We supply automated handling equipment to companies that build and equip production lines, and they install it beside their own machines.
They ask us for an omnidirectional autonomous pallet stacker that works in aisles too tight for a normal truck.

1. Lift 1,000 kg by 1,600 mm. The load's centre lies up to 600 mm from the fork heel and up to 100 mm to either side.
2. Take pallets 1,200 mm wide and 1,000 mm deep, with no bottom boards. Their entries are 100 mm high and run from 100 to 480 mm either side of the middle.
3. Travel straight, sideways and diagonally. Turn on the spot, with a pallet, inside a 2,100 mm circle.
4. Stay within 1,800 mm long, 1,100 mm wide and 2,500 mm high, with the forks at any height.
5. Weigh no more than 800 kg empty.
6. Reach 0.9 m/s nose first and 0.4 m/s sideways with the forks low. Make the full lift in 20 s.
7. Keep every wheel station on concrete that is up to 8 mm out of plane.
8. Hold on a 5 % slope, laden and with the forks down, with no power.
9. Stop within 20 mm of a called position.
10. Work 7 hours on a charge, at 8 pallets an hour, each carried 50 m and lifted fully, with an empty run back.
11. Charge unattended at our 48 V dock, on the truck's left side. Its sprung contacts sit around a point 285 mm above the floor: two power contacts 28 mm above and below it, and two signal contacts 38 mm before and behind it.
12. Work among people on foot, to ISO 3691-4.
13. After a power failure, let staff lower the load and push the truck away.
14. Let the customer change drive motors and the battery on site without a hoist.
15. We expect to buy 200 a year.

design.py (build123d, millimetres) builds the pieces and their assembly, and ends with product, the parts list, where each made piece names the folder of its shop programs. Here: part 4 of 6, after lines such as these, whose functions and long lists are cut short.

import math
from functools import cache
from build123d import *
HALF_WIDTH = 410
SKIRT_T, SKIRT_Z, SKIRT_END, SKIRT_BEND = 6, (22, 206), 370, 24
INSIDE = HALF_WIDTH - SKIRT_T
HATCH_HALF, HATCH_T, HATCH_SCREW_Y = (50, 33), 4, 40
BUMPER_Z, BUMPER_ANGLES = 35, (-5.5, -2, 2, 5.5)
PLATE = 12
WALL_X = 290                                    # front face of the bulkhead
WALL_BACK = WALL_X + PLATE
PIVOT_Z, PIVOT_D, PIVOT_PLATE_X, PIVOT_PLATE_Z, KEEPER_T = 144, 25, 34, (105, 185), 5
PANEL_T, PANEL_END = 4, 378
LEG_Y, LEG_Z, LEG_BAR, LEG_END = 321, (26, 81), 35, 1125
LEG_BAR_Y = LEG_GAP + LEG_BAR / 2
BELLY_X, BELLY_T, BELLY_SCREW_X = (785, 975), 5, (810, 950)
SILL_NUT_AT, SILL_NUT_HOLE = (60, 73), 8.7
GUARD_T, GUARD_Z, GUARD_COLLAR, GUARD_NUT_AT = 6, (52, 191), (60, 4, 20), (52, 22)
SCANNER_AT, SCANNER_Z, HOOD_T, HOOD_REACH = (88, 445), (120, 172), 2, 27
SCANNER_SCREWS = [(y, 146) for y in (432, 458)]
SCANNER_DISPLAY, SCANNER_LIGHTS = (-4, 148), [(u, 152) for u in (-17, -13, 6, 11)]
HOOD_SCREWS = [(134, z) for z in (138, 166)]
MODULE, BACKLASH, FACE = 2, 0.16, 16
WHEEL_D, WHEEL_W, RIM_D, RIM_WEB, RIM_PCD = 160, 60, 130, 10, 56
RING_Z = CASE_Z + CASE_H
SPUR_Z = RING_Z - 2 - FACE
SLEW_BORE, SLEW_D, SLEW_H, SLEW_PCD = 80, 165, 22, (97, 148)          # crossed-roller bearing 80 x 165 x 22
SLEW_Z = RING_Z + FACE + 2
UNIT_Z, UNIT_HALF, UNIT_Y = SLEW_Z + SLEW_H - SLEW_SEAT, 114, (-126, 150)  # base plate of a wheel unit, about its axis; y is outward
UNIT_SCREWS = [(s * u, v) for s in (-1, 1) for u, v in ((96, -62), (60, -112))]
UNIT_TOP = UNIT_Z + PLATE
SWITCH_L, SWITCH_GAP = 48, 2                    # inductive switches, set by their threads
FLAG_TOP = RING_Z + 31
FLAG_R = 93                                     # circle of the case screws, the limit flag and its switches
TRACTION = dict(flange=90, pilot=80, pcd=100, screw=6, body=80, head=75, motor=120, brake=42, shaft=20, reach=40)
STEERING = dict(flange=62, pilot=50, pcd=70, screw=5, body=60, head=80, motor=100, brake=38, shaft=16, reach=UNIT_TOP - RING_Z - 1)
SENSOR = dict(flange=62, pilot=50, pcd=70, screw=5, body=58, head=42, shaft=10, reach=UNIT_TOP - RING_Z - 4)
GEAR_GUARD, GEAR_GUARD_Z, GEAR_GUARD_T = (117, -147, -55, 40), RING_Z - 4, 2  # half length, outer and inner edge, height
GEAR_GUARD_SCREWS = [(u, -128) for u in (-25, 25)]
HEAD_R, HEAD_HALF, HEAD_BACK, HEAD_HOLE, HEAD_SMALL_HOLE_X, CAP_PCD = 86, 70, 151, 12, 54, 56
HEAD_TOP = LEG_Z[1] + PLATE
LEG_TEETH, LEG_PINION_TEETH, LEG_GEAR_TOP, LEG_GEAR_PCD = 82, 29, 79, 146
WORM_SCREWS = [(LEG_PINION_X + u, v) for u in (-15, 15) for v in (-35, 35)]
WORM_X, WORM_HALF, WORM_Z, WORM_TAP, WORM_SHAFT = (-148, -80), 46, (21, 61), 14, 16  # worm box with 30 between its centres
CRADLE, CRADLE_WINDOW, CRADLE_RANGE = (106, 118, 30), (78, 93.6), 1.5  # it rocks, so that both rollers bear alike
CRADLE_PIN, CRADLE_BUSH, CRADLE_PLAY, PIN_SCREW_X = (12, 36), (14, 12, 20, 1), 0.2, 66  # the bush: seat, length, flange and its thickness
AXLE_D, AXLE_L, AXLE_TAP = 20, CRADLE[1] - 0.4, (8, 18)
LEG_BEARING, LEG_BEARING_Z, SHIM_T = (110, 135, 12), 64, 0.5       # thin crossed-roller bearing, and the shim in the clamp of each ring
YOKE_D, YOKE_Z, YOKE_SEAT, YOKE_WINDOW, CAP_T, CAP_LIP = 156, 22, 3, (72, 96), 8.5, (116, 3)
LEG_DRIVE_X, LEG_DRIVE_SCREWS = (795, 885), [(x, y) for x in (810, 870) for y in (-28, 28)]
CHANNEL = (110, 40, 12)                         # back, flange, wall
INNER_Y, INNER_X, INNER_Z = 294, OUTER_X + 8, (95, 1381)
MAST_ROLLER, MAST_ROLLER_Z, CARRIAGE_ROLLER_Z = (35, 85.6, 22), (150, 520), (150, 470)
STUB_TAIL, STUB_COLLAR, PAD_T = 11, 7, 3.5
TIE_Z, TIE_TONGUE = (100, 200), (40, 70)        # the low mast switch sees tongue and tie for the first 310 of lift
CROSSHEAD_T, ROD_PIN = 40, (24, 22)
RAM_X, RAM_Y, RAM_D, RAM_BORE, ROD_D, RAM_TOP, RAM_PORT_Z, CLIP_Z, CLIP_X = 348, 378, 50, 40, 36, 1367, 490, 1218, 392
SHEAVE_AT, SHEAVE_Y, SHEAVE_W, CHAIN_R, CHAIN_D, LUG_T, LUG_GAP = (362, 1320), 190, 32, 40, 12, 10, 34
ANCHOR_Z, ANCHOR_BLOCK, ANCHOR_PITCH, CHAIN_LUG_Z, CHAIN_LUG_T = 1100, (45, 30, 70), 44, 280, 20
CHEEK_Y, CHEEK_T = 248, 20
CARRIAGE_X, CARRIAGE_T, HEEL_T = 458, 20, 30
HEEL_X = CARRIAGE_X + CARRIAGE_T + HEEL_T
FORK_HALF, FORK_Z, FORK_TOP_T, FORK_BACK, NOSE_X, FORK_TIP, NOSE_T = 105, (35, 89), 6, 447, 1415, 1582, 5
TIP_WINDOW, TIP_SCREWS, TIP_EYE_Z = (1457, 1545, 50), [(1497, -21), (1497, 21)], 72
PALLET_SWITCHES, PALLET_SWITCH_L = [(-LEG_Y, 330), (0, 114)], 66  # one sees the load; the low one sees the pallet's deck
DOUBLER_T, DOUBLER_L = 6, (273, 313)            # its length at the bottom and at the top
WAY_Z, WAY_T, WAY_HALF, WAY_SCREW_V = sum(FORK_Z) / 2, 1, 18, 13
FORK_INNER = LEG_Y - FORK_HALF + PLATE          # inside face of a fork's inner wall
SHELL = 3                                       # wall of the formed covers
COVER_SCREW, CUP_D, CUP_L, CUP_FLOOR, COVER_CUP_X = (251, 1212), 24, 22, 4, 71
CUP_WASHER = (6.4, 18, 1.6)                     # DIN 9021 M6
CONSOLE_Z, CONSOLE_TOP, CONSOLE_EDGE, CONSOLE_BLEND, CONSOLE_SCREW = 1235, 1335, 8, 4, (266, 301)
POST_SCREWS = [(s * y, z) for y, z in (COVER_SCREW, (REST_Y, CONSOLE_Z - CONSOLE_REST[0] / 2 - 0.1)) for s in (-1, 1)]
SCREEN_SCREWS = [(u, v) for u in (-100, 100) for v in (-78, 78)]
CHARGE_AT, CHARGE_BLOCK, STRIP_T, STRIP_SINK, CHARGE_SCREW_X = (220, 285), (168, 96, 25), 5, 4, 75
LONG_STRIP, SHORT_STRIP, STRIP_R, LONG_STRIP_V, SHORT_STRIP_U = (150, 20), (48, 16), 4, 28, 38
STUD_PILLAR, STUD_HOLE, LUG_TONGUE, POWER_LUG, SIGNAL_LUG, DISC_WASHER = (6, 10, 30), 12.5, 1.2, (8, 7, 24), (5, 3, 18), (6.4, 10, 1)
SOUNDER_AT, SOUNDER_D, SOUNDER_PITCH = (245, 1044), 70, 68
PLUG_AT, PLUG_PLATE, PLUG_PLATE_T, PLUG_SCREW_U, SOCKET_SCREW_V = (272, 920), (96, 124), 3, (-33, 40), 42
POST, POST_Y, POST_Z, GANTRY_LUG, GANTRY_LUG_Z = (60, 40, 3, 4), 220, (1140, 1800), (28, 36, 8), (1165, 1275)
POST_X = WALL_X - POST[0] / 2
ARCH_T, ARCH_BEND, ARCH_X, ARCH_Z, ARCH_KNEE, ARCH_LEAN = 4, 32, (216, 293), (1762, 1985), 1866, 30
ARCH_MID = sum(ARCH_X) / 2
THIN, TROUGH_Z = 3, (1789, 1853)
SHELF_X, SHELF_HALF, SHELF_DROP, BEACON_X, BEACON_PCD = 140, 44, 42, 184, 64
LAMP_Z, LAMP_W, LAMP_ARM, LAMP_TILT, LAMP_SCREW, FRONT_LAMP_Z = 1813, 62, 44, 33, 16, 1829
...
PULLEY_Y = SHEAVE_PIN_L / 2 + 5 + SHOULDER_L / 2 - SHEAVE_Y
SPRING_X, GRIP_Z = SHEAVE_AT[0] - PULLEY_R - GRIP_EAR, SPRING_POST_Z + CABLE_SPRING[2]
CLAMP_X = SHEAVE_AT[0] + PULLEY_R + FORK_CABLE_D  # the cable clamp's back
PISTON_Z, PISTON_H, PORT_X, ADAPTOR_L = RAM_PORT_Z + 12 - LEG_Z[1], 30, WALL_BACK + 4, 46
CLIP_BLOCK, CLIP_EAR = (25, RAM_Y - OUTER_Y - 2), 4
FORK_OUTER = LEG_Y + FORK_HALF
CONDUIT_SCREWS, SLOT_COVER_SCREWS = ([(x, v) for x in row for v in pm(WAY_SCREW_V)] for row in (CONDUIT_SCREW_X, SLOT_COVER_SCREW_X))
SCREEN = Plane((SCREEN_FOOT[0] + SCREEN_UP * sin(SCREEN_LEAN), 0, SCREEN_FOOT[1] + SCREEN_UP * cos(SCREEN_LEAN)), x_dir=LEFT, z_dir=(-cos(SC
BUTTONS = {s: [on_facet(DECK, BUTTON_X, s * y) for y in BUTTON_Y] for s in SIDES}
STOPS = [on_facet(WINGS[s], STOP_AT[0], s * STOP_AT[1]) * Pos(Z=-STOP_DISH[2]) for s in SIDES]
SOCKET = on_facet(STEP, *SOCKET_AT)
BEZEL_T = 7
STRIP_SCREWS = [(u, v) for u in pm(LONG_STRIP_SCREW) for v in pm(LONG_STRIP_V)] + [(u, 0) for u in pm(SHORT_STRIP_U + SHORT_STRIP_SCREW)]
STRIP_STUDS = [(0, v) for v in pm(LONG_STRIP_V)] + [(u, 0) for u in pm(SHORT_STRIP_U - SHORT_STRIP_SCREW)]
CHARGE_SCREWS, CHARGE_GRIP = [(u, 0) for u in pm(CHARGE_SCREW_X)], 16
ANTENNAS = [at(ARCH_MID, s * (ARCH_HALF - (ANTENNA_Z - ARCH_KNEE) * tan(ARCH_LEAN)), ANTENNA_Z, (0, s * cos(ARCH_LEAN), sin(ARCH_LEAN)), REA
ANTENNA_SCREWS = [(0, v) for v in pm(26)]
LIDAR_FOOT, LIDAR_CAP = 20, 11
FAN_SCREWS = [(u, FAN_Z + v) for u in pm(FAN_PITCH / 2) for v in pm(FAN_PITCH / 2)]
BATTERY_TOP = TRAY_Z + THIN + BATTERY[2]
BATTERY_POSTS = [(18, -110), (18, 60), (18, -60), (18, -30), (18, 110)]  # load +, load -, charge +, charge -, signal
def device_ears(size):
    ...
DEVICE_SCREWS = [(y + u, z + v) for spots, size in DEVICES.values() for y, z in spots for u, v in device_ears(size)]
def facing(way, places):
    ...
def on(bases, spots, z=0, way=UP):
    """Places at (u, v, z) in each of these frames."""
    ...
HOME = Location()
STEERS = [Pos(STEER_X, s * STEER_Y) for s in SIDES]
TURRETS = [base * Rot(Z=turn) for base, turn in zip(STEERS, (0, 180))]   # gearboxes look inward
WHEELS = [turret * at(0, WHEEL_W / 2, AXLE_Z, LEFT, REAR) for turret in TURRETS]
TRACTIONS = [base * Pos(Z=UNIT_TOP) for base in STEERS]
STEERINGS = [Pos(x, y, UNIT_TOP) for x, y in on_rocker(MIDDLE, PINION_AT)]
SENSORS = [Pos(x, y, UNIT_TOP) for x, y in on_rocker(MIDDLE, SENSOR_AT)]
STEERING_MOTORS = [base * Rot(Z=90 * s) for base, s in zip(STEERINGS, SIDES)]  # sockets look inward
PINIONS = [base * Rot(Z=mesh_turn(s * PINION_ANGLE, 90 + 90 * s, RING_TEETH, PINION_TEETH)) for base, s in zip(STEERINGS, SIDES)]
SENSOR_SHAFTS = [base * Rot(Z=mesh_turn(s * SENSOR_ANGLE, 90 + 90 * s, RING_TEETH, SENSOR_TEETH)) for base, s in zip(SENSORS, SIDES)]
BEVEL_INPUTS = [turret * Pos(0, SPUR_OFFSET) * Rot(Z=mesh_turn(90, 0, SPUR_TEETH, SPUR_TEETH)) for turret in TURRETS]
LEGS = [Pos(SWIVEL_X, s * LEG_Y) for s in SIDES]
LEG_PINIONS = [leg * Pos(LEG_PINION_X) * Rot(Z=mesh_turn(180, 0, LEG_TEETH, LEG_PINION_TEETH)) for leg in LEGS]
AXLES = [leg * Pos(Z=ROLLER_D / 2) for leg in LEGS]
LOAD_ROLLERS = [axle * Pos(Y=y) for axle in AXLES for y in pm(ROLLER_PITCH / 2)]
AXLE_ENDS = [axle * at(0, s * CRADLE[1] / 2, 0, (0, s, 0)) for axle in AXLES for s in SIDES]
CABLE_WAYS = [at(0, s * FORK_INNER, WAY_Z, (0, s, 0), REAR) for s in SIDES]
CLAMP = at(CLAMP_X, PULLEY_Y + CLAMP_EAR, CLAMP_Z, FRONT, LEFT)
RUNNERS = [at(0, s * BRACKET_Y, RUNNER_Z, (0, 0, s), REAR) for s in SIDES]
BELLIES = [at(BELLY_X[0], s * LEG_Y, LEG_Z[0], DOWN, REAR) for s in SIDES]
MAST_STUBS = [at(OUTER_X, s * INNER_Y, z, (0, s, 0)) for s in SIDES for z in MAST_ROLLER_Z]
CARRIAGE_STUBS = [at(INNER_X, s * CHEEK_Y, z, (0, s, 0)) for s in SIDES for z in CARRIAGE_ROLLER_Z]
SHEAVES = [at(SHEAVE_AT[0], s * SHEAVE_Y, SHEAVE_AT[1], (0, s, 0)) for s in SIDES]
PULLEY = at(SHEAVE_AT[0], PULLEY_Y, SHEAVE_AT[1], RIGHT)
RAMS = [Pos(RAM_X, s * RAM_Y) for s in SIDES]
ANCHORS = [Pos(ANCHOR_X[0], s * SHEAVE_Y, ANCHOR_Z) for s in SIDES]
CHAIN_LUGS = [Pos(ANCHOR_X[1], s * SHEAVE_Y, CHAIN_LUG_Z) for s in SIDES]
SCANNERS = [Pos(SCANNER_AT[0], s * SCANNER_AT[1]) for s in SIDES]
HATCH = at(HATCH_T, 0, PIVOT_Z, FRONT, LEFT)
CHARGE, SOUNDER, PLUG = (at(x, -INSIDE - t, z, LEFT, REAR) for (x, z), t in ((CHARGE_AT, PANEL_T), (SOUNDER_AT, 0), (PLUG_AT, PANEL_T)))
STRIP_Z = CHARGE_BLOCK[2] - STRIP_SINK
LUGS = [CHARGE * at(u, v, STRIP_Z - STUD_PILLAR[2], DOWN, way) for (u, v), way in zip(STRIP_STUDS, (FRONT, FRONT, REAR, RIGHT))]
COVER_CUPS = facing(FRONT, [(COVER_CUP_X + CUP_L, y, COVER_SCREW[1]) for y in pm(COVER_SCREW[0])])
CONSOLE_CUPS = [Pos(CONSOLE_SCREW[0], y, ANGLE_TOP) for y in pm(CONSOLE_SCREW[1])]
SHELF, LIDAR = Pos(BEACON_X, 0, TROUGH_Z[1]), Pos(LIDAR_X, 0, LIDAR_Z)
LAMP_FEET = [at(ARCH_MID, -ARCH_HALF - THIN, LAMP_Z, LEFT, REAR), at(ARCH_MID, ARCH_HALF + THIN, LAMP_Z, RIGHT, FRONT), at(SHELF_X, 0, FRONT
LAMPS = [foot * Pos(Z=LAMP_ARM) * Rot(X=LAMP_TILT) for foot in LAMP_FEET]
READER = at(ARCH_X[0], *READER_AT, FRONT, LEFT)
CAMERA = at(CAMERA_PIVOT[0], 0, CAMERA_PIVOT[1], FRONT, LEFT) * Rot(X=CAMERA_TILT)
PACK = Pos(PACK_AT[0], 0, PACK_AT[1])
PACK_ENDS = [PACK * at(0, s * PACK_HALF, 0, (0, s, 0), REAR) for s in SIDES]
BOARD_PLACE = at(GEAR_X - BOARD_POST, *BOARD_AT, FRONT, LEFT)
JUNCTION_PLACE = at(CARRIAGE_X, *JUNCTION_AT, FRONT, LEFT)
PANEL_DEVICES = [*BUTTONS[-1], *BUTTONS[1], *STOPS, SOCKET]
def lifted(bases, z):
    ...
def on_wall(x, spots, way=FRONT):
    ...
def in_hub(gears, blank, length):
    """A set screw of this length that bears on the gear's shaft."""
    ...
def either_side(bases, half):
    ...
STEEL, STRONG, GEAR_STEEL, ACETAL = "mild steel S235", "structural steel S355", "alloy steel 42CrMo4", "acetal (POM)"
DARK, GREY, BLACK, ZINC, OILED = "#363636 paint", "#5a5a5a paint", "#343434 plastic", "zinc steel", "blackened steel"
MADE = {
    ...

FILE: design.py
    "Leg axle": (GEAR_STEEL, OILED, [axle * at(0, -AXLE_L / 2, 0, RIGHT) for axle in AXLES]),
    "Leg pinion": (GEAR_STEEL, OILED, [shaft * at(0, 0, LEG_GEAR_TOP, DOWN, REAR) for shaft in LEG_PINIONS]),
    "Pinion case": ("aluminium 6061-T6", "aluminium", lifted(LEGS, WORM_Z[1])),
    "Left channel": (STRONG, DARK, [Pos(INNER_X, -INNER_Y, INNER_Z[0])]),
    "Right channel": (STRONG, DARK, [Pos(INNER_X, INNER_Y, INNER_Z[0]) * Rot(Z=180)]),
    "Mast tie": (STRONG, DARK, [Pos(Z=TIE_Z[0]) * across(INNER_X - CHANNEL[0] / 2)]),
    "Crosshead": (STRONG, DARK, [Pos(RAM_X, 0, INNER_Z[1])]),
    "Roller stub": (STRONG, DARK, lifted(MAST_STUBS + CARRIAGE_STUBS, -STUB_TAIL)),
    "Thrust pad": (ACETAL, "white plastic", lifted(MAST_STUBS + CARRIAGE_STUBS, STUB_COLLAR + MAST_ROLLER[2] - PAD_SEAT[1] + 1)),
    "Sheave lug": (STRONG, DARK, [Pos(SHEAVE_AT[0], 0, SHEAVE_AT[1]) * along(s * (SHEAVE_Y + v), LUG_T) for s in SIDES for v in (-LUG_GAP / 2 - LUG_T, LUG_GAP / 2)]),
    "Sheave": (GEAR_STEEL, OILED, lifted(SHEAVES, -SHEAVE_W / 2)),
    "Sheave pin": (GEAR_STEEL, OILED, lifted(SHEAVES, -SHEAVE_PIN_L / 2 - 5)),
    "Cable pulley": (ACETAL, "white plastic", lifted([PULLEY], -PULLEY_W / 2)),
    "Cable keeper": (STRONG, DARK, [Pos(SHEAVE_AT[0], 0, SHEAVE_AT[1]) * along(PULLEY_Y + PLATE / 2, PLATE)]),
    "Anchor block": ("steel C45", ZINC, [Pos(WALL_BACK, s * SHEAVE_Y, ANCHOR_Z) for s in SIDES]),
    "Carriage plate": (STRONG, GREY, [across(CARRIAGE_X)]),
    "Heel plate": (STRONG, GREY, [across(CARRIAGE_X + CARRIAGE_T)]),
    "Carriage cheek": (STRONG, GREY, [along(s * (CHEEK_Y - CHEEK_T), CHEEK_T) for s in SIDES]),
    "Chain lug": (STRONG, GREY, CHAIN_LUGS),
    "Wire arm": (STEEL, GREY, [Pos(WIRE_X, 0, WIRE_ARM_Z)]),
    "Fork wall": (STRONG, GREY, [Pos(FORK_BACK, 0, FORK_Z[0]) * along(s * (FORK_OUTER - PLATE), PLATE) for s in SIDES]),
    "Inner wall": (STRONG, GREY, CABLE_WAYS),
    "Wall strip": (STRONG, GREY, lifted(CABLE_WAYS, -PLATE)),
    "Heel doubler": (STRONG, GREY, [Pos(FORK_BACK, 0, FORK_Z[0]) * along(s * (y - PLATE - DOUBLER_T), DOUBLER_T) for s in SIDES for y in (FORK_OUTER, FORK_INNER)]),
    "Conduit": ("galvanised steel DX51D", ZINC, CABLE_WAYS),
    "Slot cover": ("galvanised steel DX51D", ZINC, CABLE_WAYS),
    "Fork top": (STRONG, GREY, lifted(LEGS, FORK_Z[1])),
    "Fork nose": (STEEL, GREY, LEGS),
    "Heel cheek": (STEEL, GREY, [along(s * FORK_OUTER, PANEL_T) for s in SIDES]),
    "Tip plate": (STEEL, GREY, lifted(LEGS, FORK_Z[1] - THIN)),
    "Tip guard": (STEEL, GREY, [Pos(FORK_TIP, -LEG_Y)]),
    "Cover": ("ABS", "#515680 plastic", [HOME]),
    "Cover cup": ("ABS", "#515680 plastic", COVER_CUPS),
    "Cover post": ("aluminium 6061-T6", "aluminium", on_wall(WALL_X, POST_SCREWS[:2])),
    "Console rest": ("aluminium 6061-T6", "aluminium", on_wall(WALL_X, POST_SCREWS[2:])),
    "Console": ("ABS", BLACK, [HOME]),
    "Console cup": ("ABS", BLACK, CONSOLE_CUPS),
    "Console angle": (STEEL, DARK, [Pos(WALL_X, y, ANGLE_TOP) for y in pm(CONSOLE_SCREW[1])]),
    "Screen plate": (STEEL, DARK, [SCREEN.location]),
    "Charge block": (ACETAL, BLACK, [CHARGE]),
    "Power strip": ("copper", "copper", [CHARGE * Pos(0, v, STRIP_Z) for v in pm(LONG_STRIP_V)]),
    "Signal strip": ("copper", "copper", [CHARGE * Rot(Z=turn) * Pos(SHORT_STRIP_U, 0, STRIP_Z) for turn in (0, 180)]),
    "Plug plate": (STEEL, DARK, [PLUG]),
    "Post": (STEEL, DARK, [Pos(POST_X, y, POST_Z[0]) for y in pm(POST_Y)]),
    "Post lug": (STEEL, DARK, [at(WALL_X, y, z, FRONT, LEFT) for y, z in GANTRY_SCREWS]),
    "Arch": (STEEL, DARK, [HOME]),
    "Front plate": (STEEL, DARK, [across(ARCH_X[0])]),
    "Rear plate": (STEEL, DARK, [across(ARCH_X[1] - THIN)]),
    "Trough floor": (STEEL, DARK, [Pos(ARCH_MID, 0, TROUGH_Z[0])]),
    "Beacon shelf": (STEEL, DARK, [SHELF]),
    "Lamp pad": (STEEL, DARK, LAMP_FEET[:2]),
    "Lamp bracket": (STEEL, DARK, LAMP_FEET),
    "Lidar base": (STEEL, DARK, [Pos(LIDAR_X, 0, ARCH_Z[1])]),
    "Lidar plate": (STEEL, DARK, [LIDAR]),
    "Camera bracket": (STEEL, DARK, [Pos(LIDAR_FLANGE_X, 0, CAMERA_PIVOT[1])]),
    "Battery tray": (STEEL, DARK, [HOME]),
    "Runner bracket": (STEEL, DARK, RUNNERS),
    "Electrical plate": ("galvanised steel DX51D", ZINC, [across(GEAR_X)]),
    "Relay board": ("FR4", "green plastic", [BOARD_PLACE]),
}

# name: (standard, places)
SCREWS = {
    "Slew inner screw": ("ISO4762 M5x20", on(TURRETS, SLEW_INNER_SCREWS, RING_Z + 6, DOWN)),
    "Slew outer screw": ("ISO4762 M5x25", on(STEERS, SLEW_OUTER_SCREWS, UNIT_TOP)),
    "Bevel box screw": ("ISO4762 M8x40", on(TURRETS, BEVEL_SCREWS, RING_Z - 9)),
    "End screw": ("ISO7380 M8x16", lifted(BEVEL_INPUTS, SPUR_Z + FACE + 2)),
    "Case screw": ("ISO4762 M8x35", on(TURRETS, CASE_SCREWS, RING_Z + FACE)),
    "Wheel screw": ("ISO4762 M8x20", on(WHEELS, circle_of(RIM_PCD, 6), RIM_WEB)),
    "Unit screw": ("ISO4762 M10x25", on([HOME], on_rocker(UNIT_SCREWS), UNIT_TOP)),
    "Traction screw": ("ISO4762 M6x16", on(TRACTIONS, flange_screws(TRACTION), 8)),
    "Steering screw": ("ISO4762 M5x16", on(STEERINGS, flange_screws(STEERING), 8)),
    "Sensor screw": ("ISO4762 M5x16", on(SENSORS, flange_screws(SENSOR), 8)),
    "Keeper screw": ("ISO7380 M8x16", on_wall(PIVOT_PLATE_X - KEEPER_T, [(0, PIVOT_Z)])),
    "Pinion screw": ("ISO4026 M6x8", in_hub(MADE["Steering pinion"][2], STEER_PINION, 8)),
    "Sensor gear screw": ("ISO4026 M4x6", in_hub(MADE["Sensor gear"][2], SENSOR_GEAR, 6)),
    "Leg pinion screw": ("ISO4026 M4x6", in_hub(MADE["Leg pinion"][2], LEG_PINION, 6)),
    "Guard screw": ("ISO7380 M5x10", on(TURRETS, GEAR_GUARD_SCREWS, GEAR_GUARD_Z, DOWN)),
    "Axle screw": ("ISO7380 M8x16", lifted(AXLE_ENDS, 2)),
    "Pin screw": ("ISO4026 M5x6", on(AXLES, [(x, 0) for x in pm(PIN_SCREW_X)], 0.05 - CRADLE_PIN[0] / 2 - 6, DOWN)),
    "Leg gear screw": ("ISO10642 M4x20", on(LEGS, LEG_GEAR_SCREWS, LEG_GEAR_TOP)),
    "Cap screw": ("ISO10642 M8x20", on(LEGS, circle_of(CAP_PCD, 6), HEAD_TOP)),
    "Worm screw": ("ISO10642 M8x45", on(LEGS, WORM_SCREWS, HEAD_TOP)),
    "Leg drive screw": ("ISO10642 M4x12", on(BELLIES, [(x - BELLY_X[0], y) for x, y in LEG_DRIVE_SCREWS], BELLY_T)),
    "Belly screw": ("ISO10642 M6x16", on(BELLIES, [(x - BELLY_X[0], y) for x in BELLY_SCREW_X for y in pm(LEG_BAR_Y)], BELLY_T)),
    "Hatch screw": ("ISO10642 M4x12", on([HATCH], [(u, 0) for u in pm(HATCH_SCREW_Y)], HATCH_T)),
    "Bumper screw": ("ISO4762 M6x16", [on_crown(a, BUMPER_Z, SKIRT_T) for a in BUMPER_ANGLES]),
    "Scanner screw": ("ISO7380 M4x10", [at(SCANNER_AT[0] + 25 + HOOD_T, s * y, z, REAR) for s in SIDES for y, z in SCANNER_SCREWS]),
    "Hood screw": ("ISO7380 M5x8", [at(x, s * (HALF_WIDTH + HOOD_T), z, (0, s, 0)) for s in SIDES for x, z in HOOD_SCREWS]),
    "Clip screw": ("ISO4762 M6x16", [at(CLIP_X, s * (RAM_Y + CLIP_EAR / 2), CLIP_Z, (0, s, 0)) for s in SIDES]),
    "Rod screw": ("ISO4026 M8x20", [ram * at(ROD_PIN[0] / 2 - 0.05 + 20, 0, INNER_Z[1] + ROD_PIN[1] / 2, REAR) for ram in RAMS]),
    "Sheave screw": ("ISO7380 M10x20", lifted(SHEAVES, SHEAVE_PIN_L / 2 + 2.5)),
    "Anchor screw": ("ISO4762 M12x30", on_wall(WALL_X, ANCHOR_SCREWS)),
    "Wire encoder screw": ("ISO4762 M4x12", on_wall(WALL_BACK + 3, WIRE_ENCODER_SCREWS, REAR)),
    "Tip screw": ("ISO7380 M3x8", [Pos(x, s * LEG_Y + y, FORK_Z[1]) for s in SIDES for x, y in TIP_SCREWS]),
    "Conduit screw": ("ISO7380 M4x6", on(CABLE_WAYS, CONDUIT_SCREWS + SLOT_COVER_SCREWS, WAY_T)),
    "Clamp screw": ("ISO7380 M6x10", lifted([CLAMP], 2)),
    "Post screw": ("ISO7380 M8x25", on_wall(WALL_BACK, POST_SCREWS, REAR)),
    "Cover screw": ("ISO4762 M6x16", lifted(COVER_CUPS, CUP_FLOOR + CUP_WASHER[2])),
    "Console screw": ("ISO4762 M6x12", lifted(CONSOLE_CUPS, CUP_FLOOR + CUP_WASHER[2])),
    "Angle screw": ("ISO4762 M6x16", on_wall(WALL_X - ANGLE_T, ANGLE_SCREWS)),
    "Screen screw": ("ISO7380 M4x10", on([SCREEN.location], SCREEN_SCREWS, -SHELL, DOWN)),
    "Charge screw": ("ISO4762 M4x20", on([CHARGE], CHARGE_SCREWS, CHARGE_GRIP)),
    "Strip screw": ("ISO10642 M4x20", on([CHARGE], STRIP_SCREWS, STRIP_Z + STRIP_T)),
    "Strip stud": ("ISO10642 M6x45", on([CHARGE], STRIP_STUDS, STRIP_Z + STRIP_T)),
    "Sounder screw": ("ISO7380 M4x12", [at(x, -INSIDE - PANEL_T, z, LEFT) for x, z in SOUNDER_SCREWS]),
    "Plug plate screw": ("ISO7380 M4x8", on([PLUG], [(u, 0) for u in PLUG_SCREW_U], PLUG_PLATE_T)),
    "Socket screw": ("ISO7380 M4x10", on([PLUG], [(0, v) for v in pm(SOCKET_SCREW_V)], PLUG_PLATE_T)),
    "Gantry screw": ("ISO4762 M8x20", on_wall(WALL_X - GANTRY_LUG[2], GANTRY_SCREWS)),
    "Beacon screw": ("ISO7380 M4x12", on([SHELF], circle_of(BEACON_PCD, 3, 60), 8)),
    "Bracket screw": ("ISO7380 M4x10", on(LAMP_FEET, [(u, 0) for u in pm(LAMP_SCREW)], HOOD_T)),
    "Lamp screw": ("ISO7380 M5x10", either_side(LAMPS, LAMP_W / 2 + HOOD_T)),
    "Antenna screw": ("ISO7380 M4x6", on(ANTENNAS, ANTENNA_SCREWS, 2)),
    "Reader screw": ("ISO7380 M3x6", on([READER], [(u, 0) for u in pm(READER_SCREW)], 3)),
    "Lidar screw": ("ISO7380 M4x12", on([LIDAR], circle_of(LIDAR_PCD, 3), -LIDAR_T, DOWN)),
    "Level screw": ("ISO4762 M6x40", on([HOME], LEVEL_SCREWS, ARCH_Z[1], DOWN)),
    "Base screw": ("ISO7380 M4x10", on([HOME], BASE_SCREWS, ARCH_Z[1] + LIDAR_T)),
    "Camera bracket screw": ("ISO7380 M5x8", on_wall(LIDAR_FLANGE_X - THIN, [(y, CAMERA_SCREW[1]) for y in pm(CAMERA_SCREW[0])])),
    "Camera screw": ("ISO7380 M5x10", either_side([CAMERA], CAMERA_HALF)),
    "Tray screw": ("ISO4762 M8x16", on_wall(WALL_X - BRACKET_T, TRAY_SCREWS)),
    "Rail screw": ("ISO7380 M4x6", [runner * at(x, -RUNNER_WALL, 0, LEFT) for runner in RUNNERS for x in RAIL_SCREW_X]),
    "Slide screw": ("ISO7380 M4x6", [runner * at(x, RUNNER_WALL - RUNNER[1], 0, RIGHT) for runner in RUNNERS for x in SLIDE_SCREW_X]),
    "Fan screw": ("ISO4762 M4x30", on_wall(TRAY_X[0] - 25, FAN_SCREWS)),
    "Battery screw": ("ISO4762 M8x16", on_wall(WALL_X - 5, BATTERY_SCREWS)),
    "Pack screw": ("ISO7380 M10x25", on_wall(WALL_BACK, PACK_SCREWS, REAR)),
    "Flange screw": ("ISO4762 M6x20", on(PACK_ENDS, PACK_FLANGE_SCREWS, PACK_FLANGE_T)),
    "Plate screw": ("ISO7380 M6x12", on_wall(GEAR_X, GEAR_PLATE_SCREWS)),
    "Device screw": ("ISO7380 M4x8", on_wall(GEAR_X - 3, DEVICE_SCREWS)),
    "Pump drive screw": ("ISO7380 M4x12", on_wall(WALL_X - 3, PUMP_DRIVE_SCREWS)),
    "Junction screw": ("ISO7380 M4x10", on([JUNCTION_PLACE], device_ears(JUNCTION), 3)),
    "Board screw": ("ISO7380 M3x6", on([BOARD_PLACE], BOARD_HOLES, BOARD_T)),
}


def thread(d, spots, span, axis="z", pitch=None, male=False):
    """The threads of a bought piece, in its own coordinates."""
    point = {"x": lambda u, v, w: [w, u, v], "y": lambda u, v, w: [u, w, v], "z": lambda u, v, w: [u, v, w]}[axis]
    return [{"male": male, "d": d, "pitch": pitch or PITCH[d], "from": point(*spot, span[0]), "to": point(*spot, span[1])} for spot in spots]


def pillar_threads(d, _, length, male, female):
    return thread(d, MIDDLE, (0, -male), male=True) + (thread(d, MIDDLE, (length, length - female)) if female else [])


def pivot_threads(half):
    return [t for s in SIDES for t in thread(5, MIDDLE, (s * half, s * (half - 10)), "x")]


TRACTION_UNIT = "servo gearmotor 48 V 750 W 2.39 N m, 5:1 planetary gearbox, 24 V 1.8 N m spring brake for stops of 3 kJ with latching hand release, encoder"
STEERING_UNIT = "servo gearmotor 48 V 400 W 1.27 N m, 25:1 planetary gearbox with long shaft, 24 V 1.5 N m spring brake, encoder"
SENSOR_UNIT = "two-channel absolute safety encoder 58 mm, multiturn, long shaft, PL d, 24 V CANopen Safety"
BEVEL_UNIT = "spiral bevel wheel gearbox 5:1, hardened gears in oil, 150 N m, 550 kg on its sealed output flange"
SLEW_UNIT = "crossed roller bearing 80x165x22, sealed, each ring tapped 10 x M5"
WORM_UNIT = "servo gearmotor 48 V 150 W 0.48 N m, 80:1 helical-worm gearbox of size 30, absolute encoder"
ROLLER_UNIT = "load roller 70x45, bore 20, cast polyamide, two sealed ball bearings, 600 kg"
VALVE_UNIT = ("hydraulic manifold with gear pump 7.5 l/min, check valve, relief valve sealed at 110 bar, and pressure-compensated "
              "24 V proportional lowering valve 0 to 10 l/min with spring-return hand override")
RUNNER_UNIT = "telescopic ball runner 45x13x250, full extension with end stop, 50 kg a pair"
RAM_UNIT = "single-acting hydraulic cylinder 40/36 x 800, 160 bar, G1/4"
SCANNER_UNIT, LIDAR_UNIT = "safety laser scanner 270 deg, 24 V 3 W", "navigation lidar 100 mm, 24 V 12 W"
LAMP_UNIT, BEACON_UNIT, CAMERA_UNIT = "red LED zone lamp 24 V 6 W", "green LED beacon 50 mm, 24 V 2 W", "depth camera 24 V 5 W"
SCREEN_UNIT, PLUG_UNIT = "touch screen 10.1 inch, 24 V 10 W", "three-pole battery socket 175 A and bridging plug with pull handle; a charger's plug fits in its place"
STOP_UNIT, FLUSH_UNIT, START_UNIT = "emergency stop 22 mm, two break contacts", "flush lit button 22 mm, 24 V", "yellow reset button 22 mm"
SELECTOR_UNIT, KEY_UNIT, SOCKET_UNIT = "selector switch 22 mm", "key switch 22 mm", "RJ45 service socket 22 mm with cap"
BARREL = thread(22, MIDDLE, (0, -16), pitch=1.5, male=True)
ALLOY, BRIGHT, RED, YELLOW, GREEN = "aluminium", "steel", "#d81414 plastic", "#e6dc28 plastic", "#20d020 plastic"
ROLLER_PLACES = lifted(MAST_STUBS + CARRIAGE_STUBS, STUB_COLLAR)
SHEAVE_BEARINGS = [base * Pos(Z=z) for base in SHEAVES for z in (-SHEAVE_W / 2, SHEAVE_W / 2 - SHEAVE_BEARING[2])]
PORT_THREAD = thread(PORT[0], MIDDLE, (0, 1 - PORT[2]), pitch=PORT[1], male=True)
MOTOR_TOP = {name: unit["head"] + unit["motor"] for name, unit in (("traction", TRACTION), ("steering", STEERING))}

# thread, across flats, length, stud, tapped depth
HATCH_PILLAR, GUARD_PILLAR = (4, 8, PIVOT_PLATE_X - KEEPER_T - HATCH_T, 12, 12), (5, 8, UNIT_Z - GEAR_GUARD_Z - GEAR_GUARD_T, 8, 12)
BOARD_PILLAR, WIRE_END, CLAMP_PILLAR = (3, 5.5, BOARD_POST, 5, 7), (4, 7, 10, 7, 0), (6, 10, CARRIAGE_X - CLAMP_X, 10, 12)

# name: (what is bought, finish, grams, places, threads)
BOUGHT = {
    "Slew inner ring": (SLEW_UNIT, BRIGHT, 1100, lifted(TURRETS, SLEW_Z), thread(5, SLEW_INNER_SCREWS, (0, SLEW_H))),
    "Slew outer ring": (SLEW_UNIT, BRIGHT, 1500, lifted(STEERS, SLEW_Z), thread(5, SLEW_OUTER_SCREWS, (SLEW_H, 0))),
    "Input bearing inner": ("ball bearing 6007-2RS 35x62x14", BRIGHT, 58, lifted(STEERS, INPUT_Z)),
    "Input bearing outer": ("ball bearing 6007-2RS 35x62x14", BRIGHT, 95, lifted(STEERS, INPUT_Z)),
    "Bore circlip": ("circlip DIN 472 62x2", OILED, 12, lifted(TURRETS, INPUT_Z - BORE_CLIP[4])),
    "Shaft circlip": ("circlip DIN 471 35x1.5", OILED, 4, lifted(TURRETS, RING_Z + INPUT_TOP)),
    "Bevel box": (BEVEL_UNIT, DARK, 2700, TURRETS, thread(8, BEVEL_SCREWS, BEVEL_TAPS[::-1])),
    "Bevel input": (BEVEL_UNIT, BRIGHT, 270, BEVEL_INPUTS, thread(8, MIDDLE, (BEVEL_END, BEVEL_END - 18))),
    "End washer": ("wide washer DIN 9021 M8", ZINC, 6, lifted(BEVEL_INPUTS, SPUR_Z + FACE)),
    "Wheel hub": (BEVEL_UNIT, BRIGHT, 1300, WHEELS, thread(8, circle_of(RIM_PCD, 6), (0, -HUB_T))),
    "Tyre": ("polyurethane tread 160x60, 550 kg, cast and bonded on the rim by a wheel maker", "#d8862c plastic", 490, WHEELS),
    "Traction gearhead": (TRACTION_UNIT, ALLOY, 1400, TRACTIONS),
    "Traction output": (TRACTION_UNIT, BRIGHT, 750, lifted(TURRETS, UNIT_TOP)),
    "Traction stator": (TRACTION_UNIT, DARK, 1900, TRACTIONS),
    "Traction rotor": (TRACTION_UNIT, BRIGHT, 800, TRACTIONS),
    "Traction brake": (TRACTION_UNIT, OILED, 700, lifted(TRACTIONS, MOTOR_TOP["traction"])),
    "Brake lever": (TRACTION_UNIT, ZINC, 130, lifted(TRACTIONS, MOTOR_TOP["traction"])),
    "Traction encoder": (TRACTION_UNIT, BLACK, 90, lifted(TRACTIONS, MOTOR_TOP["traction"] + TRACTION["brake"])),
    "Steering gearhead": (STEERING_UNIT, ALLOY, 750, STEERINGS),
    "Steering output": (STEERING_UNIT, BRIGHT, 450, PINIONS),
    "Steering stator": (STEERING_UNIT, DARK, 950, STEERING_MOTORS),
    "Steering rotor": (STEERING_UNIT, BRIGHT, 400, STEERINGS),
    "Steering brake": (STEERING_UNIT, OILED, 400, lifted(STEERING_MOTORS, MOTOR_TOP["steering"])),
    "Steering encoder": (STEERING_UNIT, BLACK, 90, lifted(STEERING_MOTORS, MOTOR_TOP["steering"] + STEERING["brake"])),
    "Angle sensor": (SENSOR_UNIT, ALLOY, 240, SENSORS),
    "Sensor shaft": (SENSOR_UNIT, BRIGHT, 90, SENSOR_SHAFTS),
    "Limit switch": ("inductive switch M12x1, range 4 mm, 24 V", "nickel", 30, [Pos(x, y, FLAG_TOP + SWITCH_GAP) for x, y in on_rocker(LIMIT_SWITCHES)],
                     thread(12, MIDDLE, (0, SWITCH_L - 8), pitch=1, male=True)),

    "Mast switch": ("inductive safety switch M12x1, range 4 mm, two tested outputs, PL d, 24 V", "nickel", 30, on_wall(INNER_X - CHANNEL[0] / 2 - SWITCH_GAP, MAST_SWITCHES),
                    thread(12, MIDDLE, (0, SWITCH_L - 8), pitch=1, male=True)),
    "Pallet switch": ("diffuse photoelectric switch M18x1, range 100 mm, 24 V", DARK, 70, on_wall(HEEL_X, PALLET_SWITCHES),
                      thread(18, MIDDLE, (0, PALLET_SWITCH_L - 8), pitch=1, male=True)),
    "Swivel bearing inner": ("crossed roller bearing 110x135x12, sealed", BRIGHT, 190, lifted(LEGS, LEG_BEARING_Z)),
    "Swivel bearing outer": ("crossed roller bearing 110x135x12, sealed", BRIGHT, 210, lifted(LEGS, LEG_BEARING_Z)),
    "Cap shim": ("shim rings DIN 988 65x85, 0.5 thick as drawn, chosen to nip the inner ring by 0.05 at most", BRIGHT, 9, lifted(LEGS, HEAD_SEAT_Z - SHIM_T)),
    "Ring shim": ("bearing shim rings 126x135, 0.5 thick as drawn, chosen to nip the outer ring by 0.05 at most", BRIGHT, 7, lifted(LEGS, LEG_BEARING_TOP)),
    "Cradle bush": ("flanged plain bush 12x14x12, PTFE on steel", BRIGHT, 5, either_side(AXLES, CRADLE[0] / 2)),
    "Cradle pin": ("hardened dowel ISO 8735 12x36, tapped M6", BRIGHT, 29, either_side(AXLES, YOKE_D / 2 - 1)),
    "Axle washer": ("wide washer DIN 9021 M8", ZINC, 6, AXLE_ENDS),
    "Roller core": (ROLLER_UNIT, BRIGHT, 130, LOAD_ROLLERS),
    "Load roller": (ROLLER_UNIT, "#e1d7b4 plastic", 240, LOAD_ROLLERS),
    "Worm gearmotor": (WORM_UNIT, ALLOY, 1600, LEGS, thread(8, WORM_SCREWS, (WORM_Z[1], WORM_Z[1] - WORM_TAP))),
    "Worm output": (WORM_UNIT, BRIGHT, 120, LEG_PINIONS),
    "Leg drive": ("servo drive 48 V, 5 A, 12 A peak, CANopen, safe torque off", ALLOY, 300, [Pos(LEG_DRIVE_X[0], s * LEG_Y, LEG_Z[0]) for s in SIDES],
                  thread(4, [(x - LEG_DRIVE_X[0], y) for x, y in LEG_DRIVE_SCREWS], (0, 10))),
    "Roller inner": ("mast roller bearing 35x85.6x22, sealed", BRIGHT, 190, ROLLER_PLACES),
    "Roller outer": ("mast roller bearing 35x85.6x22, sealed", BRIGHT, 560, ROLLER_PLACES),
    "Sheave bearing inner": ("ball bearing 6205-2RS 25x52x15", BRIGHT, 47, SHEAVE_BEARINGS),
    "Sheave bearing outer": ("ball bearing 6205-2RS 25x52x15", BRIGHT, 82, SHEAVE_BEARINGS),
    "Sheave shim": ("shim ring 25x33x1", BRIGHT, 3, [base * Pos(Z=z) for base in SHEAVES for z in (-LUG_GAP / 2, SHEAVE_W / 2)]),
    "Sheave spacer": ("shim ring 25x33x2", BRIGHT, 6, lifted(SHEAVES, SHEAVE_SEAT[1] - SHEAVE_W / 2)),
    "Sheave washer": ("wide washer DIN 9021 M10", ZINC, 12, lifted(SHEAVES, SHEAVE_PIN_L / 2)),
    "Pulley screw": ("shoulder screw ISO 7379 10x12, M8", OILED, 22, lifted([PULLEY], -SHOULDER_L / 2), thread(8, MIDDLE, (0, -13), male=True)),
    "Spring post": ("grooved spring post M6", ZINC, 8, on_wall(WALL_BACK, [(PULLEY_Y, SPRING_POST_Z)], REAR), thread(6, MIDDLE, (0, -10), male=True)),
    "Cable spring": ("tension spring 1x9 with two loops, free length 62, 0.4 N/mm, 30 N at 127", ZINC, 8, [Pos(SPRING_X, PULLEY_Y, SPRING_POST_Z)]),
    "Cable grip": ("cable grip with eye for 5 mm", BLACK, 3, [Pos(SPRING_X + GRIP_EAR, PULLEY_Y, GRIP_Z)]),
    "Clamp pillar": ("hexagon pillar M6x55, male and female", ZINC, 36, [CLAMP * Pos(Z=-CLAMP_PILLAR[2])], pillar_threads(*CLAMP_PILLAR)),
    "Cable clamp": ("rubber-lined P-clip for 5 mm", ZINC, 5, [CLAMP]),
    "Pad shim": ("shim rings DIN 988 20x28, 1 thick as drawn, chosen to leave 0.5 of side play", BRIGHT, 2.3, lifted(ROLLER_PLACES, MAST_ROLLER[2])),
    "Wire end": ("end fitting M4 for a draw wire", "brass", 4, [at(WIRE_X, 0, WIRE_ARM_Z, DOWN)], pillar_threads(*WIRE_END)),
    "Chain anchor": ("leaf chain anchor bolt M16 for BL444", OILED, 210, ANCHORS + CHAIN_LUGS, thread(16, MIDDLE, (-36, 50), male=True)),
    "Cylinder": (RAM_UNIT, "#8c8c8c paint", 7200, lifted(RAMS, LEG_Z[1]),
                 thread(PORT[0], [(0, RAM_PORT_Z - LEG_Z[1])], (PORT_X - RAM_X, PORT_X - RAM_X + PORT[2]), "x", PORT[1])),
    "Port adaptor": ("long hydraulic adaptor G1/4 with seal", ZINC, 75, on_wall(PORT_X, HOSE_HOLES), PORT_THREAD),
    "Piston rod": (RAM_UNIT, "chrome", 6900, lifted(RAMS, LEG_Z[1])),
    "Cylinder clip": ("stainless pipe clip 50 mm", "stainless steel", 75, lifted(RAMS, CLIP_Z)),
    "Wire encoder": ("two-channel safety draw-wire encoder 2 m, PL d, 24 V CANopen Safety", ALLOY, 380, [Pos(Z=WIRE_ENCODER_Z) * across(WALL_BACK)]),
    "Tip sensor": ("fork tip photoelectric sensor 24 V", BLACK, 70, [Pos(TIP_SCREWS[0][0], s * LEG_Y, FORK_Z[1] - THIN) for s in SIDES], thread(3, [(0, y) for _, y in TIP_SCREWS], (0, -8))),
    "Pallet switch nut": ("lock nut M18x1", "nickel", 6, on_wall(CARRIAGE_X, PALLET_SWITCHES), thread(18, MIDDLE, (0, 4), pitch=1)),
    "Junction box": ("sensor distributor, four M8 sockets", BLACK, 60, [JUNCTION_PLACE]),
    "Scanner": (SCANNER_UNIT, "#3c96dc paint", 130, SCANNERS, thread(4, [(y - SCANNER_AT[1], z) for y, z in SCANNER_SCREWS], (25, 15), "x")),
    "Scanner head": (SCANNER_UNIT, BLACK, 50, SCANNERS),
    "Scanner display": (SCANNER_UNIT, "#6e6e6e plastic", 0.2, [base * at(SCANNER_DISPLAY[0], s * 25, SCANNER_DISPLAY[1], (0, s, 0), REAR) for base, s in zip(SCANNERS, SIDES)]),
    "Scanner light": (SCANNER_UNIT, GREEN, 0.01, [base * at(u, s * 25, z, (0, s, 0)) for base, s in zip(SCANNERS, SIDES) for u, z in SCANNER_LIGHTS]),
    "Guard nut": ("square nut DIN 562 M8, plain steel", DARK, 4, [Pos(GUARD_NUT_AT[0], s * (HALF_WIDTH + GUARD_NUT_AT[1]), GUARD_Z[0] + GUARD_T) for s in SIDES]),
    "Bumper": ("safety edge 24x21 on a curved rail, two contacts", "black rubber", 420, [Pos(Z=BUMPER_Z)],
               [{"male": False, "d": 6, "pitch": 1, "from": list(on_crown(a, 0).position), "to": list(on_crown(a, 0, -12).position)} for a in BUMPER_ANGLES]),
    "Sill nut": ("self-clinching nut M6", "stainless steel", 2.5, [at(SILL_NUT_AT[0], s * INSIDE, SILL_NUT_AT[1], (0, -s, 0)) for s in SIDES]),
    "Hatch pillar": ("hexagon pillar M4x25, male and female", ZINC, 10, on_wall(PIVOT_PLATE_X - KEEPER_T, [(y, PIVOT_Z) for y in pm(HATCH_SCREW_Y)]), pillar_threads(*HATCH_PILLAR)),
    "Guard pillar": ("hexagon pillar M5x40, male and female", ZINC, 16, on(TURRETS, GEAR_GUARD_SCREWS, UNIT_Z, DOWN), pillar_threads(*GUARD_PILLAR)),
    "Rocker shim": ("shim rings DIN 988 25x35, 2 thick as drawn, chosen to leave 0.7 of end play", BRIGHT, 7, facing(REAR, [(PIVOT_PLATE_X + PLATE + 0.3, 0, PIVOT_Z)])),
    "Screen": (SCREEN_UNIT, BLACK, 950, [SCREEN.offset(THIN).location], thread(4, SCREEN_SCREWS, (0, BEZEL_T - 1))),
    "Screen glass": (SCREEN_UNIT, "#e4e6e8 plastic", 90, [SCREEN.offset(THIN + BEZEL_T - 1.5).location]),
    "Stop switch": (STOP_UNIT, "#f0dc64 plastic", 45, STOPS, BARREL),
    "Stop mushroom": (STOP_UNIT, RED, 15, lifted(STOPS, 2)),
    "Flush switch": (FLUSH_UNIT, "stainless steel", 28, BUTTONS[1], BARREL),
    "Flush cap": (FLUSH_UNIT, "#707070 plastic", 3, lifted(BUTTONS[1], 0.5)),
    "Reset switch": (START_UNIT, "chrome", 35, BUTTONS[-1][:1], BARREL),
    "Reset cap": (START_UNIT, "#e6e182 plastic", 4, lifted(BUTTONS[-1][:1], 12)),
    "Selector switch": (SELECTOR_UNIT, "chrome", 38, BUTTONS[-1][1:2], BARREL),
    "Selector knob": (SELECTOR_UNIT, BLACK, 4, lifted(BUTTONS[-1][1:2], 12)),
    "Key switch": (KEY_UNIT, "chrome", 50, BUTTONS[-1][2:], BARREL),
    "Switch key": (KEY_UNIT, "nickel", 14, lifted(BUTTONS[-1][2:], 12)),
    "Service socket": (SOCKET_UNIT, "nickel", 30, [SOCKET], BARREL),
    "Socket cap": (SOCKET_UNIT, YELLOW, 6, lifted([SOCKET], 5)),
    "Panel nut": ("panel nut M22x1.5", "nickel", 5, on(PANEL_DEVICES, MIDDLE, -SHELL, DOWN), thread(22, MIDDLE, (0, 4), pitch=1.5)),
    "Cup washer": ("wide washer DIN 9021 M6", ZINC, 3, lifted(COVER_CUPS + CONSOLE_CUPS, CUP_FLOOR)),
    "Gland": ("cable gland M16x1.5 for 4 to 8 mm", BLACK, 7, on_wall(WALL_X, GLANDS), thread(GLAND_D, MIDDLE, (0, -10), pitch=1.5, male=True)),
    "Hose bush": ("nylon bush 32 mm", BLACK, 2.2, on_wall(WALL_X, HOSE_HOLES)),
    "Lidar bush": ("nylon cable bush 30 mm", BLACK, 1.8, [at(LIDAR_X, 0, ARCH_Z[1] - ARCH_T, DOWN)]),
    "Cheek bush": ("nylon cable bush 12 mm", BLACK, 1.1, [at(CHEEK_CABLE_AT[0], CHEEK_T - CHEEK_Y, CHEEK_CABLE_AT[1], RIGHT)]),
    "Gantry bush": ("nylon cable bush 16 mm", BLACK, 0.4, on_wall(ARCH_X[0] + THIN, [READER_AT, (0, BEACON_HOLE_Z)], REAR) + on([SHELF], MIDDLE, -ARCH_T, DOWN)),
    "Lamp bush": ("nylon cable bush 8 mm", BLACK, 0.25, lifted(LAMP_FEET, HOOD_T)),
    "Stud pillar": ("brass hexagon pillar M6x30, tapped through", "brass", 15, on([CHARGE], STRIP_STUDS, STRIP_Z, DOWN), thread(6, MIDDLE, (0, STUD_PILLAR[2]))),
    "Power lug": ("tinned copper ring lug M6 for 10 mm2", "nickel", 5, LUGS[:2]),
    "Signal lug": ("tinned copper ring lug M6 for 1 mm2", "nickel", 2, LUGS[2:]),
    "Stud washer": ("conical spring washer 6.4x10x1, pressed flat", ZINC, 0.4, lifted(LUGS, LUG_TONGUE)),
    "Sounder": ("voice sounder 24 V 10 W", "#d2d2cd plastic", 220, [SOUNDER], thread(4, [(u, v) for u in pm(SOUNDER_PITCH / 2) for v in pm(SOUNDER_PITCH / 2)], (0, -8))),
    "Battery socket": (PLUG_UNIT, "#606060 plastic", 190, [PLUG], thread(4, [(0, v) for v in pm(SOCKET_SCREW_V)], (0, -10))),
    "Battery plug": (PLUG_UNIT, "#606060 plastic", 210, [PLUG]),
    "Beacon": (BEACON_UNIT, "#d7d7d7 plastic", 90, [SHELF]),
    "Beacon lens": (BEACON_UNIT, GREEN, 25, lifted([SHELF], 48)),
    "Lamp": (LAMP_UNIT, DARK, 210, LAMPS, pivot_threads(LAMP_W / 2)),
    "Lamp lens": (LAMP_UNIT, "#8c2828 plastic", 5, LAMPS),
    "Antenna": ("dual-band Wi-Fi antenna on a flange", BLACK, 45, ANTENNAS),
    "Reader": ("code reader with ring light, 24 V 4 W", "#606060 paint", 260, [READER]),
    "Reader light": ("code reader with ring light, 24 V 4 W", YELLOW, 1, on([READER], [(u, v - 12) for u in pm(17) for v in pm(10)], 58)),
    "Lidar": (LIDAR_UNIT, ALLOY, 380, [LIDAR], thread(4, circle_of(LIDAR_PCD, 3), (0, 10))),
    "Lidar window": (LIDAR_UNIT, "#3c3c3c plastic", 480, lifted([LIDAR], LIDAR_FOOT)),
    "Lidar cap": (LIDAR_UNIT, ALLOY, 130, lifted([LIDAR], LIDAR_H - LIDAR_CAP)),
    "Lidar light": (LIDAR_UNIT, GREEN, 0.01, [LIDAR * at(-LIDAR_D / 2, 0, 7.5, FRONT)]),
    "Level spring": ("red die spring 14x7, free length 32", "#b41414 paint", 12, on([HOME], LEVEL_SCREWS, ARCH_Z[1] + LIDAR_T)),
    "Camera": (CAMERA_UNIT, DARK, 330, [CAMERA], pivot_threads(CAMERA_HALF - THIN)),
    "Camera window": (CAMERA_UNIT, "#3c82be plastic", 12, [CAMERA]),
    "Camera light": (CAMERA_UNIT, GREEN, 0.01, [CAMERA * at(u, 26, 8, RIGHT) for u in pm(CAMERA_LIGHT_U)]),
    "Fan": ("fan 80x25, 24 V 2 W", BLACK, 85, [at(TRAY_X[0], 0, FAN_Z, FRONT, LEFT)]),
    "Runner rail": (RUNNER_UNIT, ZINC, 190, RUNNERS),
    "Runner slide": (RUNNER_UNIT, ZINC, 170, RUNNERS),
    "Battery": ("LiFePO4 battery 48 V 46 Ah, 150 A, with two handles, protection board, dock input and thermistors", "#28466e paint", 28000, [Pos(BATTERY_X, 0, TRAY_Z + THIN)]),
    "Lowering knob": (VALVE_UNIT, RED, 8, on_wall(PACK_AT[0] - PACK_FRONT - VALVE_L - VALVE_PUSH, [(0, VALVE_Z)])),
    "Valve block": (VALVE_UNIT, ALLOY, 4400, [PACK],
                    thread(PORT[0], [(0, SENSOR_PORT_Z - PACK_AT[1])], (-PACK_FRONT, PORT[2] - PACK_FRONT), "x", PORT[1])
                    + thread(10, [(y, z - PACK_AT[1]) for y, z in PACK_SCREWS], (WALL_X - PACK_AT[0], WALL_X - PACK_AT[0] - 18), "x")
                    + [t for s in SIDES for t in thread(6, PACK_FLANGE_SCREWS, (s * PACK_HALF, s * (PACK_HALF - 16)), "y")]),
    "Pressure sensor": ("pressure transmitter G1/4, 160 bar, 24 V", "stainless steel", 70, on_wall(PACK_AT[0] - PACK_FRONT, [(0, SENSOR_PORT_Z)]), PORT_THREAD),
    "Pump motor": ("pump motor 48 V 2.2 kW", DARK, 8200, PACK_ENDS[:1]),
    "Pump drive": ("pump motor controller 48 V 80 A with proportional valve output, CANopen, safe torque off", ALLOY, 900, [at(WALL_X, *PUMP_DRIVE_AT, FRONT, LEFT)]),
    "Oil tank": ("oil tank 4.3 l with breather, filled", "#e1e1d7 plastic", 4200, PACK_ENDS[1:]),
    "Board pillar": ("hexagon pillar M3x10, male and female", "brass", 2, on([BOARD_PLACE], BOARD_HOLES, -BOARD_POST), pillar_threads(*BOARD_PILLAR)),
    **{name: (what, finish, grams, [at(GEAR_X, y, z, FRONT, LEFT) for y, z in DEVICES[name][0]]) for name, what, finish, grams in (
        ("Twin drive", "two-axis servo drive 48 V, 2 x 25 A, 60 A peak, 24 V logic input, two brake outputs, braking resistor, CANopen, safe stop 1, safe torque off and safe speed", ALLOY, 950),
        ("Contactor", "main contactor 48 V 150 A with mirror contact, coil 24 V with varistor", BLACK, 430),
        ("Fuse block", "fuse block 48 V with 125 A main fuse, seven branch fuses and return bar", BLACK, 380),
        ("Computer", "navigation computer 24 V 30 W with CAN, I/O and Wi-Fi", DARK, 1000),
        ("Converter", "DC converter 48 V to 24 V 10 A with remote on input", ALLOY, 280),
        ("Safety controller", "modular two-channel safety controller 24 V 8 W, CANopen Safety, instant and delayed outputs", YELLOW, 520),
        ("Network switch", "Ethernet switch, eight ports, power over Ethernet, 24 V", "#3c5a8c paint", 260))},
}

# name: (standard, places)
STANDARD = {
    **SCREWS,
    "Case dowel": ("ISO2338 6x24", on(TURRETS, CASE_DOWELS, RING_Z - 14)),
    "Limit flag": ("ISO2338 10x30", on(TURRETS, [(0, FLAG_R)], FLAG_TOP - 30)),
    "Switch nut": ("ISO4035 M12x1", [Pos(x, y, UNIT_TOP) for x, y in on_rocker(LIMIT_SWITCHES)] + on_wall(WALL_X, MAST_SWITCHES)),
    "Anchor nut": ("ISO4032 M16", on(ANCHORS + CHAIN_LUGS, MIDDLE, 0, DOWN)),
    "Anchor lock nut": ("ISO4032 M16", lifted(ANCHORS, ANCHOR_BLOCK[1]) + lifted(CHAIN_LUGS, CHAIN_LUG_T)),
    "Clinch nut": ("CLINCH M4", on_wall(WALL_X, DEVICE_SCREWS, REAR)),
    "Stud nut": ("ISO4032 M6", lifted(LUGS, LUG_TONGUE + DISC_WASHER[2])),
}
PLACES = {**{name: row[2] for name, row in MADE.items()}, **{name: row[3] for name, row in BOUGHT.items()}, **{name: row[1] for name, row in STANDARD.items()}}


def placed(name, piece):
    return [place * piece for place in PLACES[name]]


def standard(name):
    spec = STANDARD[name][0]
    if spec in NUT:
        return placed(name, make_nut(*NUT[spec]))
    if spec.startswith("CLINCH"):
        return placed(name, make_clinch_nut())
    if spec.startswith("ISO2338"):
        return placed(name, make_ring(0, *map(int, spec.split()[1].split("x")), RING_EDGE))
    return placed(name, make_screw(spec))


# ================================================================ cables and hoses
def cable(d, *way, finish="black rubber", bend=None):
    """Runs straight from corner to corner and rounds each; a name says which body the next corners ride on."""
    body, corners = "frame", []
    for item in way:
        if isinstance(item, str):
            body = item
        else:
            corners.append((body, Vector(item)))
    ways = [(b - a).normalized() for (_, a), (_, b) in zip(corners, corners[1:])]
    through = [(*corners[0], ways[0])]
    for (body, p), a, b in zip(corners[1:], ways, ways[1:]):
        reach = max((bend or 3.5 * d) * tan(a.get_angle(b) / 2), 1)
        through += [(body, p - a * reach, a), (body, p + b * reach, b)]
    through.append((*corners[-1], ways[-1]))
    return {"d": d, "finish": finish, "through": [[body, [round(v, 2) for v in p], [round(v, 3) for v in w]] for body, p, w in through]}


def plug(name, u, row, lane, copy=0):
    """The last two corners to a plug on the electrical plate, from a lane in front of it; row 1 is the upper."""
    spots, (_, height, depth) = DEVICES[name]
    y, z = spots[copy][0] + u, spots[copy][1] + row * height / 4
    return (lane, y, z), (GEAR_X - depth, y, z)


def pump_plug(u, row, lane):
    y, z = PUMP_DRIVE_AT[0] + u, PUMP_DRIVE_AT[1] + row * PUMP_DRIVE[1] / 4
    return (lane, y, z), (WALL_X - PUMP_DRIVE[2], y, z)


def terminal(name, lane):
    x, y, z = (BOARD_PLACE * Pos(*BOARD_PLUGS[name], BOARD_T)).position
    return (lane, y, z), (x, y, z)


def link(d, start, end, **finish):
    return cable(d, *start[::-1], *end, **finish)


def behind(place, depth, more):
    return (place * Pos(Z=-depth)).position, (place * Pos(Z=-depth - more)).position


def battery_post(k, rise):
    x, y = BATTERY_X + BATTERY_POSTS[k][0], BATTERY_POSTS[k][1]
    return (x, y, BATTERY_TOP + 10), (x, y, BATTERY_TOP + rise)


def down_post(x, y, lane):
    """Out at the foot of a gantry post, and forward."""
    return (x, y, POST_Z[0] - 28), (lane, y, POST_Z[0] - 28)


def wheel_unit_cables(k):
    s, motor, steer = SIDES[k], TRACTIONS[k].position, STEERINGS[k].position
    sensor, top, low = SENSORS[k].position, UNIT_TOP + MOTOR_TOP["traction"], UNIT_TOP + MOTOR_TOP["steering"]
    rise = lambda out, z, lane: ("rocker", (motor.X - out, motor.Y, z), (lane, motor.Y, z), "frame", (lane, motor.Y, 760))
    rise_inward = lambda out, z, y: ("rocker", (steer.X, steer.Y - s * out, z), (steer.X, s * y, z), "frame", (steer.X, s * y, 760))
    (back_x, switch_y), (front_x, _) = sorted(on_rocker(LIMIT_SWITCHES)[2 * k:2 * k + 2], reverse=True)
    switch_top, drive = FLAG_TOP + SWITCH_GAP + SWITCH_L, lambda u, row, lane: plug("Twin drive", s * u, row, lane, k)
    return [cable(9, *rise(52, top - 19, 64), *drive(16, -1, 100), finish="orange rubber"),
            cable(4, *rise(50, top + 20, 80), *drive(2, -1, 110)),
            cable(5, *rise(38, top + TRACTION["brake"] + 11, 96), *drive(-10, -1, 120), finish="green rubber"),
            cable(7, *rise_inward(42, low - 19, 262), *drive(31, -1, 130), finish="orange rubber"),
            cable(4, *rise_inward(40, low + 20, 273), *drive(44, -1, 130)),
            cable(5, *rise_inward(38, low + STEERING["brake"] + 11, 281), *drive(55, -1, 130), finish="green rubber"),
            cable(5, "rocker", (sensor.X, sensor.Y, UNIT_TOP + SENSOR["head"]), (sensor.X, sensor.Y, 400), "frame", (200, s * 300, 540), (108, s * 300, 590), (108, s * 300, 900),
                  *plug("Safety controller", s * 42, -1, 128), finish="yellow rubber"),
            cable(4, "rocker", (front_x, switch_y, switch_top), "frame", (front_x, switch_y, 810), *drive(28, 1, 110)),
            cable(4, "rocker", (back_x, switch_y, switch_top), (back_x, switch_y, 540), "frame", (110, s * 290, 605), (108, s * 290, 805), *drive(41, 1, 115)),
            link(9, plug("Fuse block", s * 26, -1, 165), drive(-38, -1, 165), finish="red rubber"),
            link(6, terminal("J3" if s > 0 else "J4", 135), drive(-5, 1, 135), finish="red rubber"),
            link(5, plug("Computer", s * 10 + 40, -1, 185), drive(-20, 1, 185), finish="violet rubber"),
            link(4, plug("Safety controller", s * 8 - 20, -1, 150), drive(-45, 1, 150), finish="yellow rubber")]
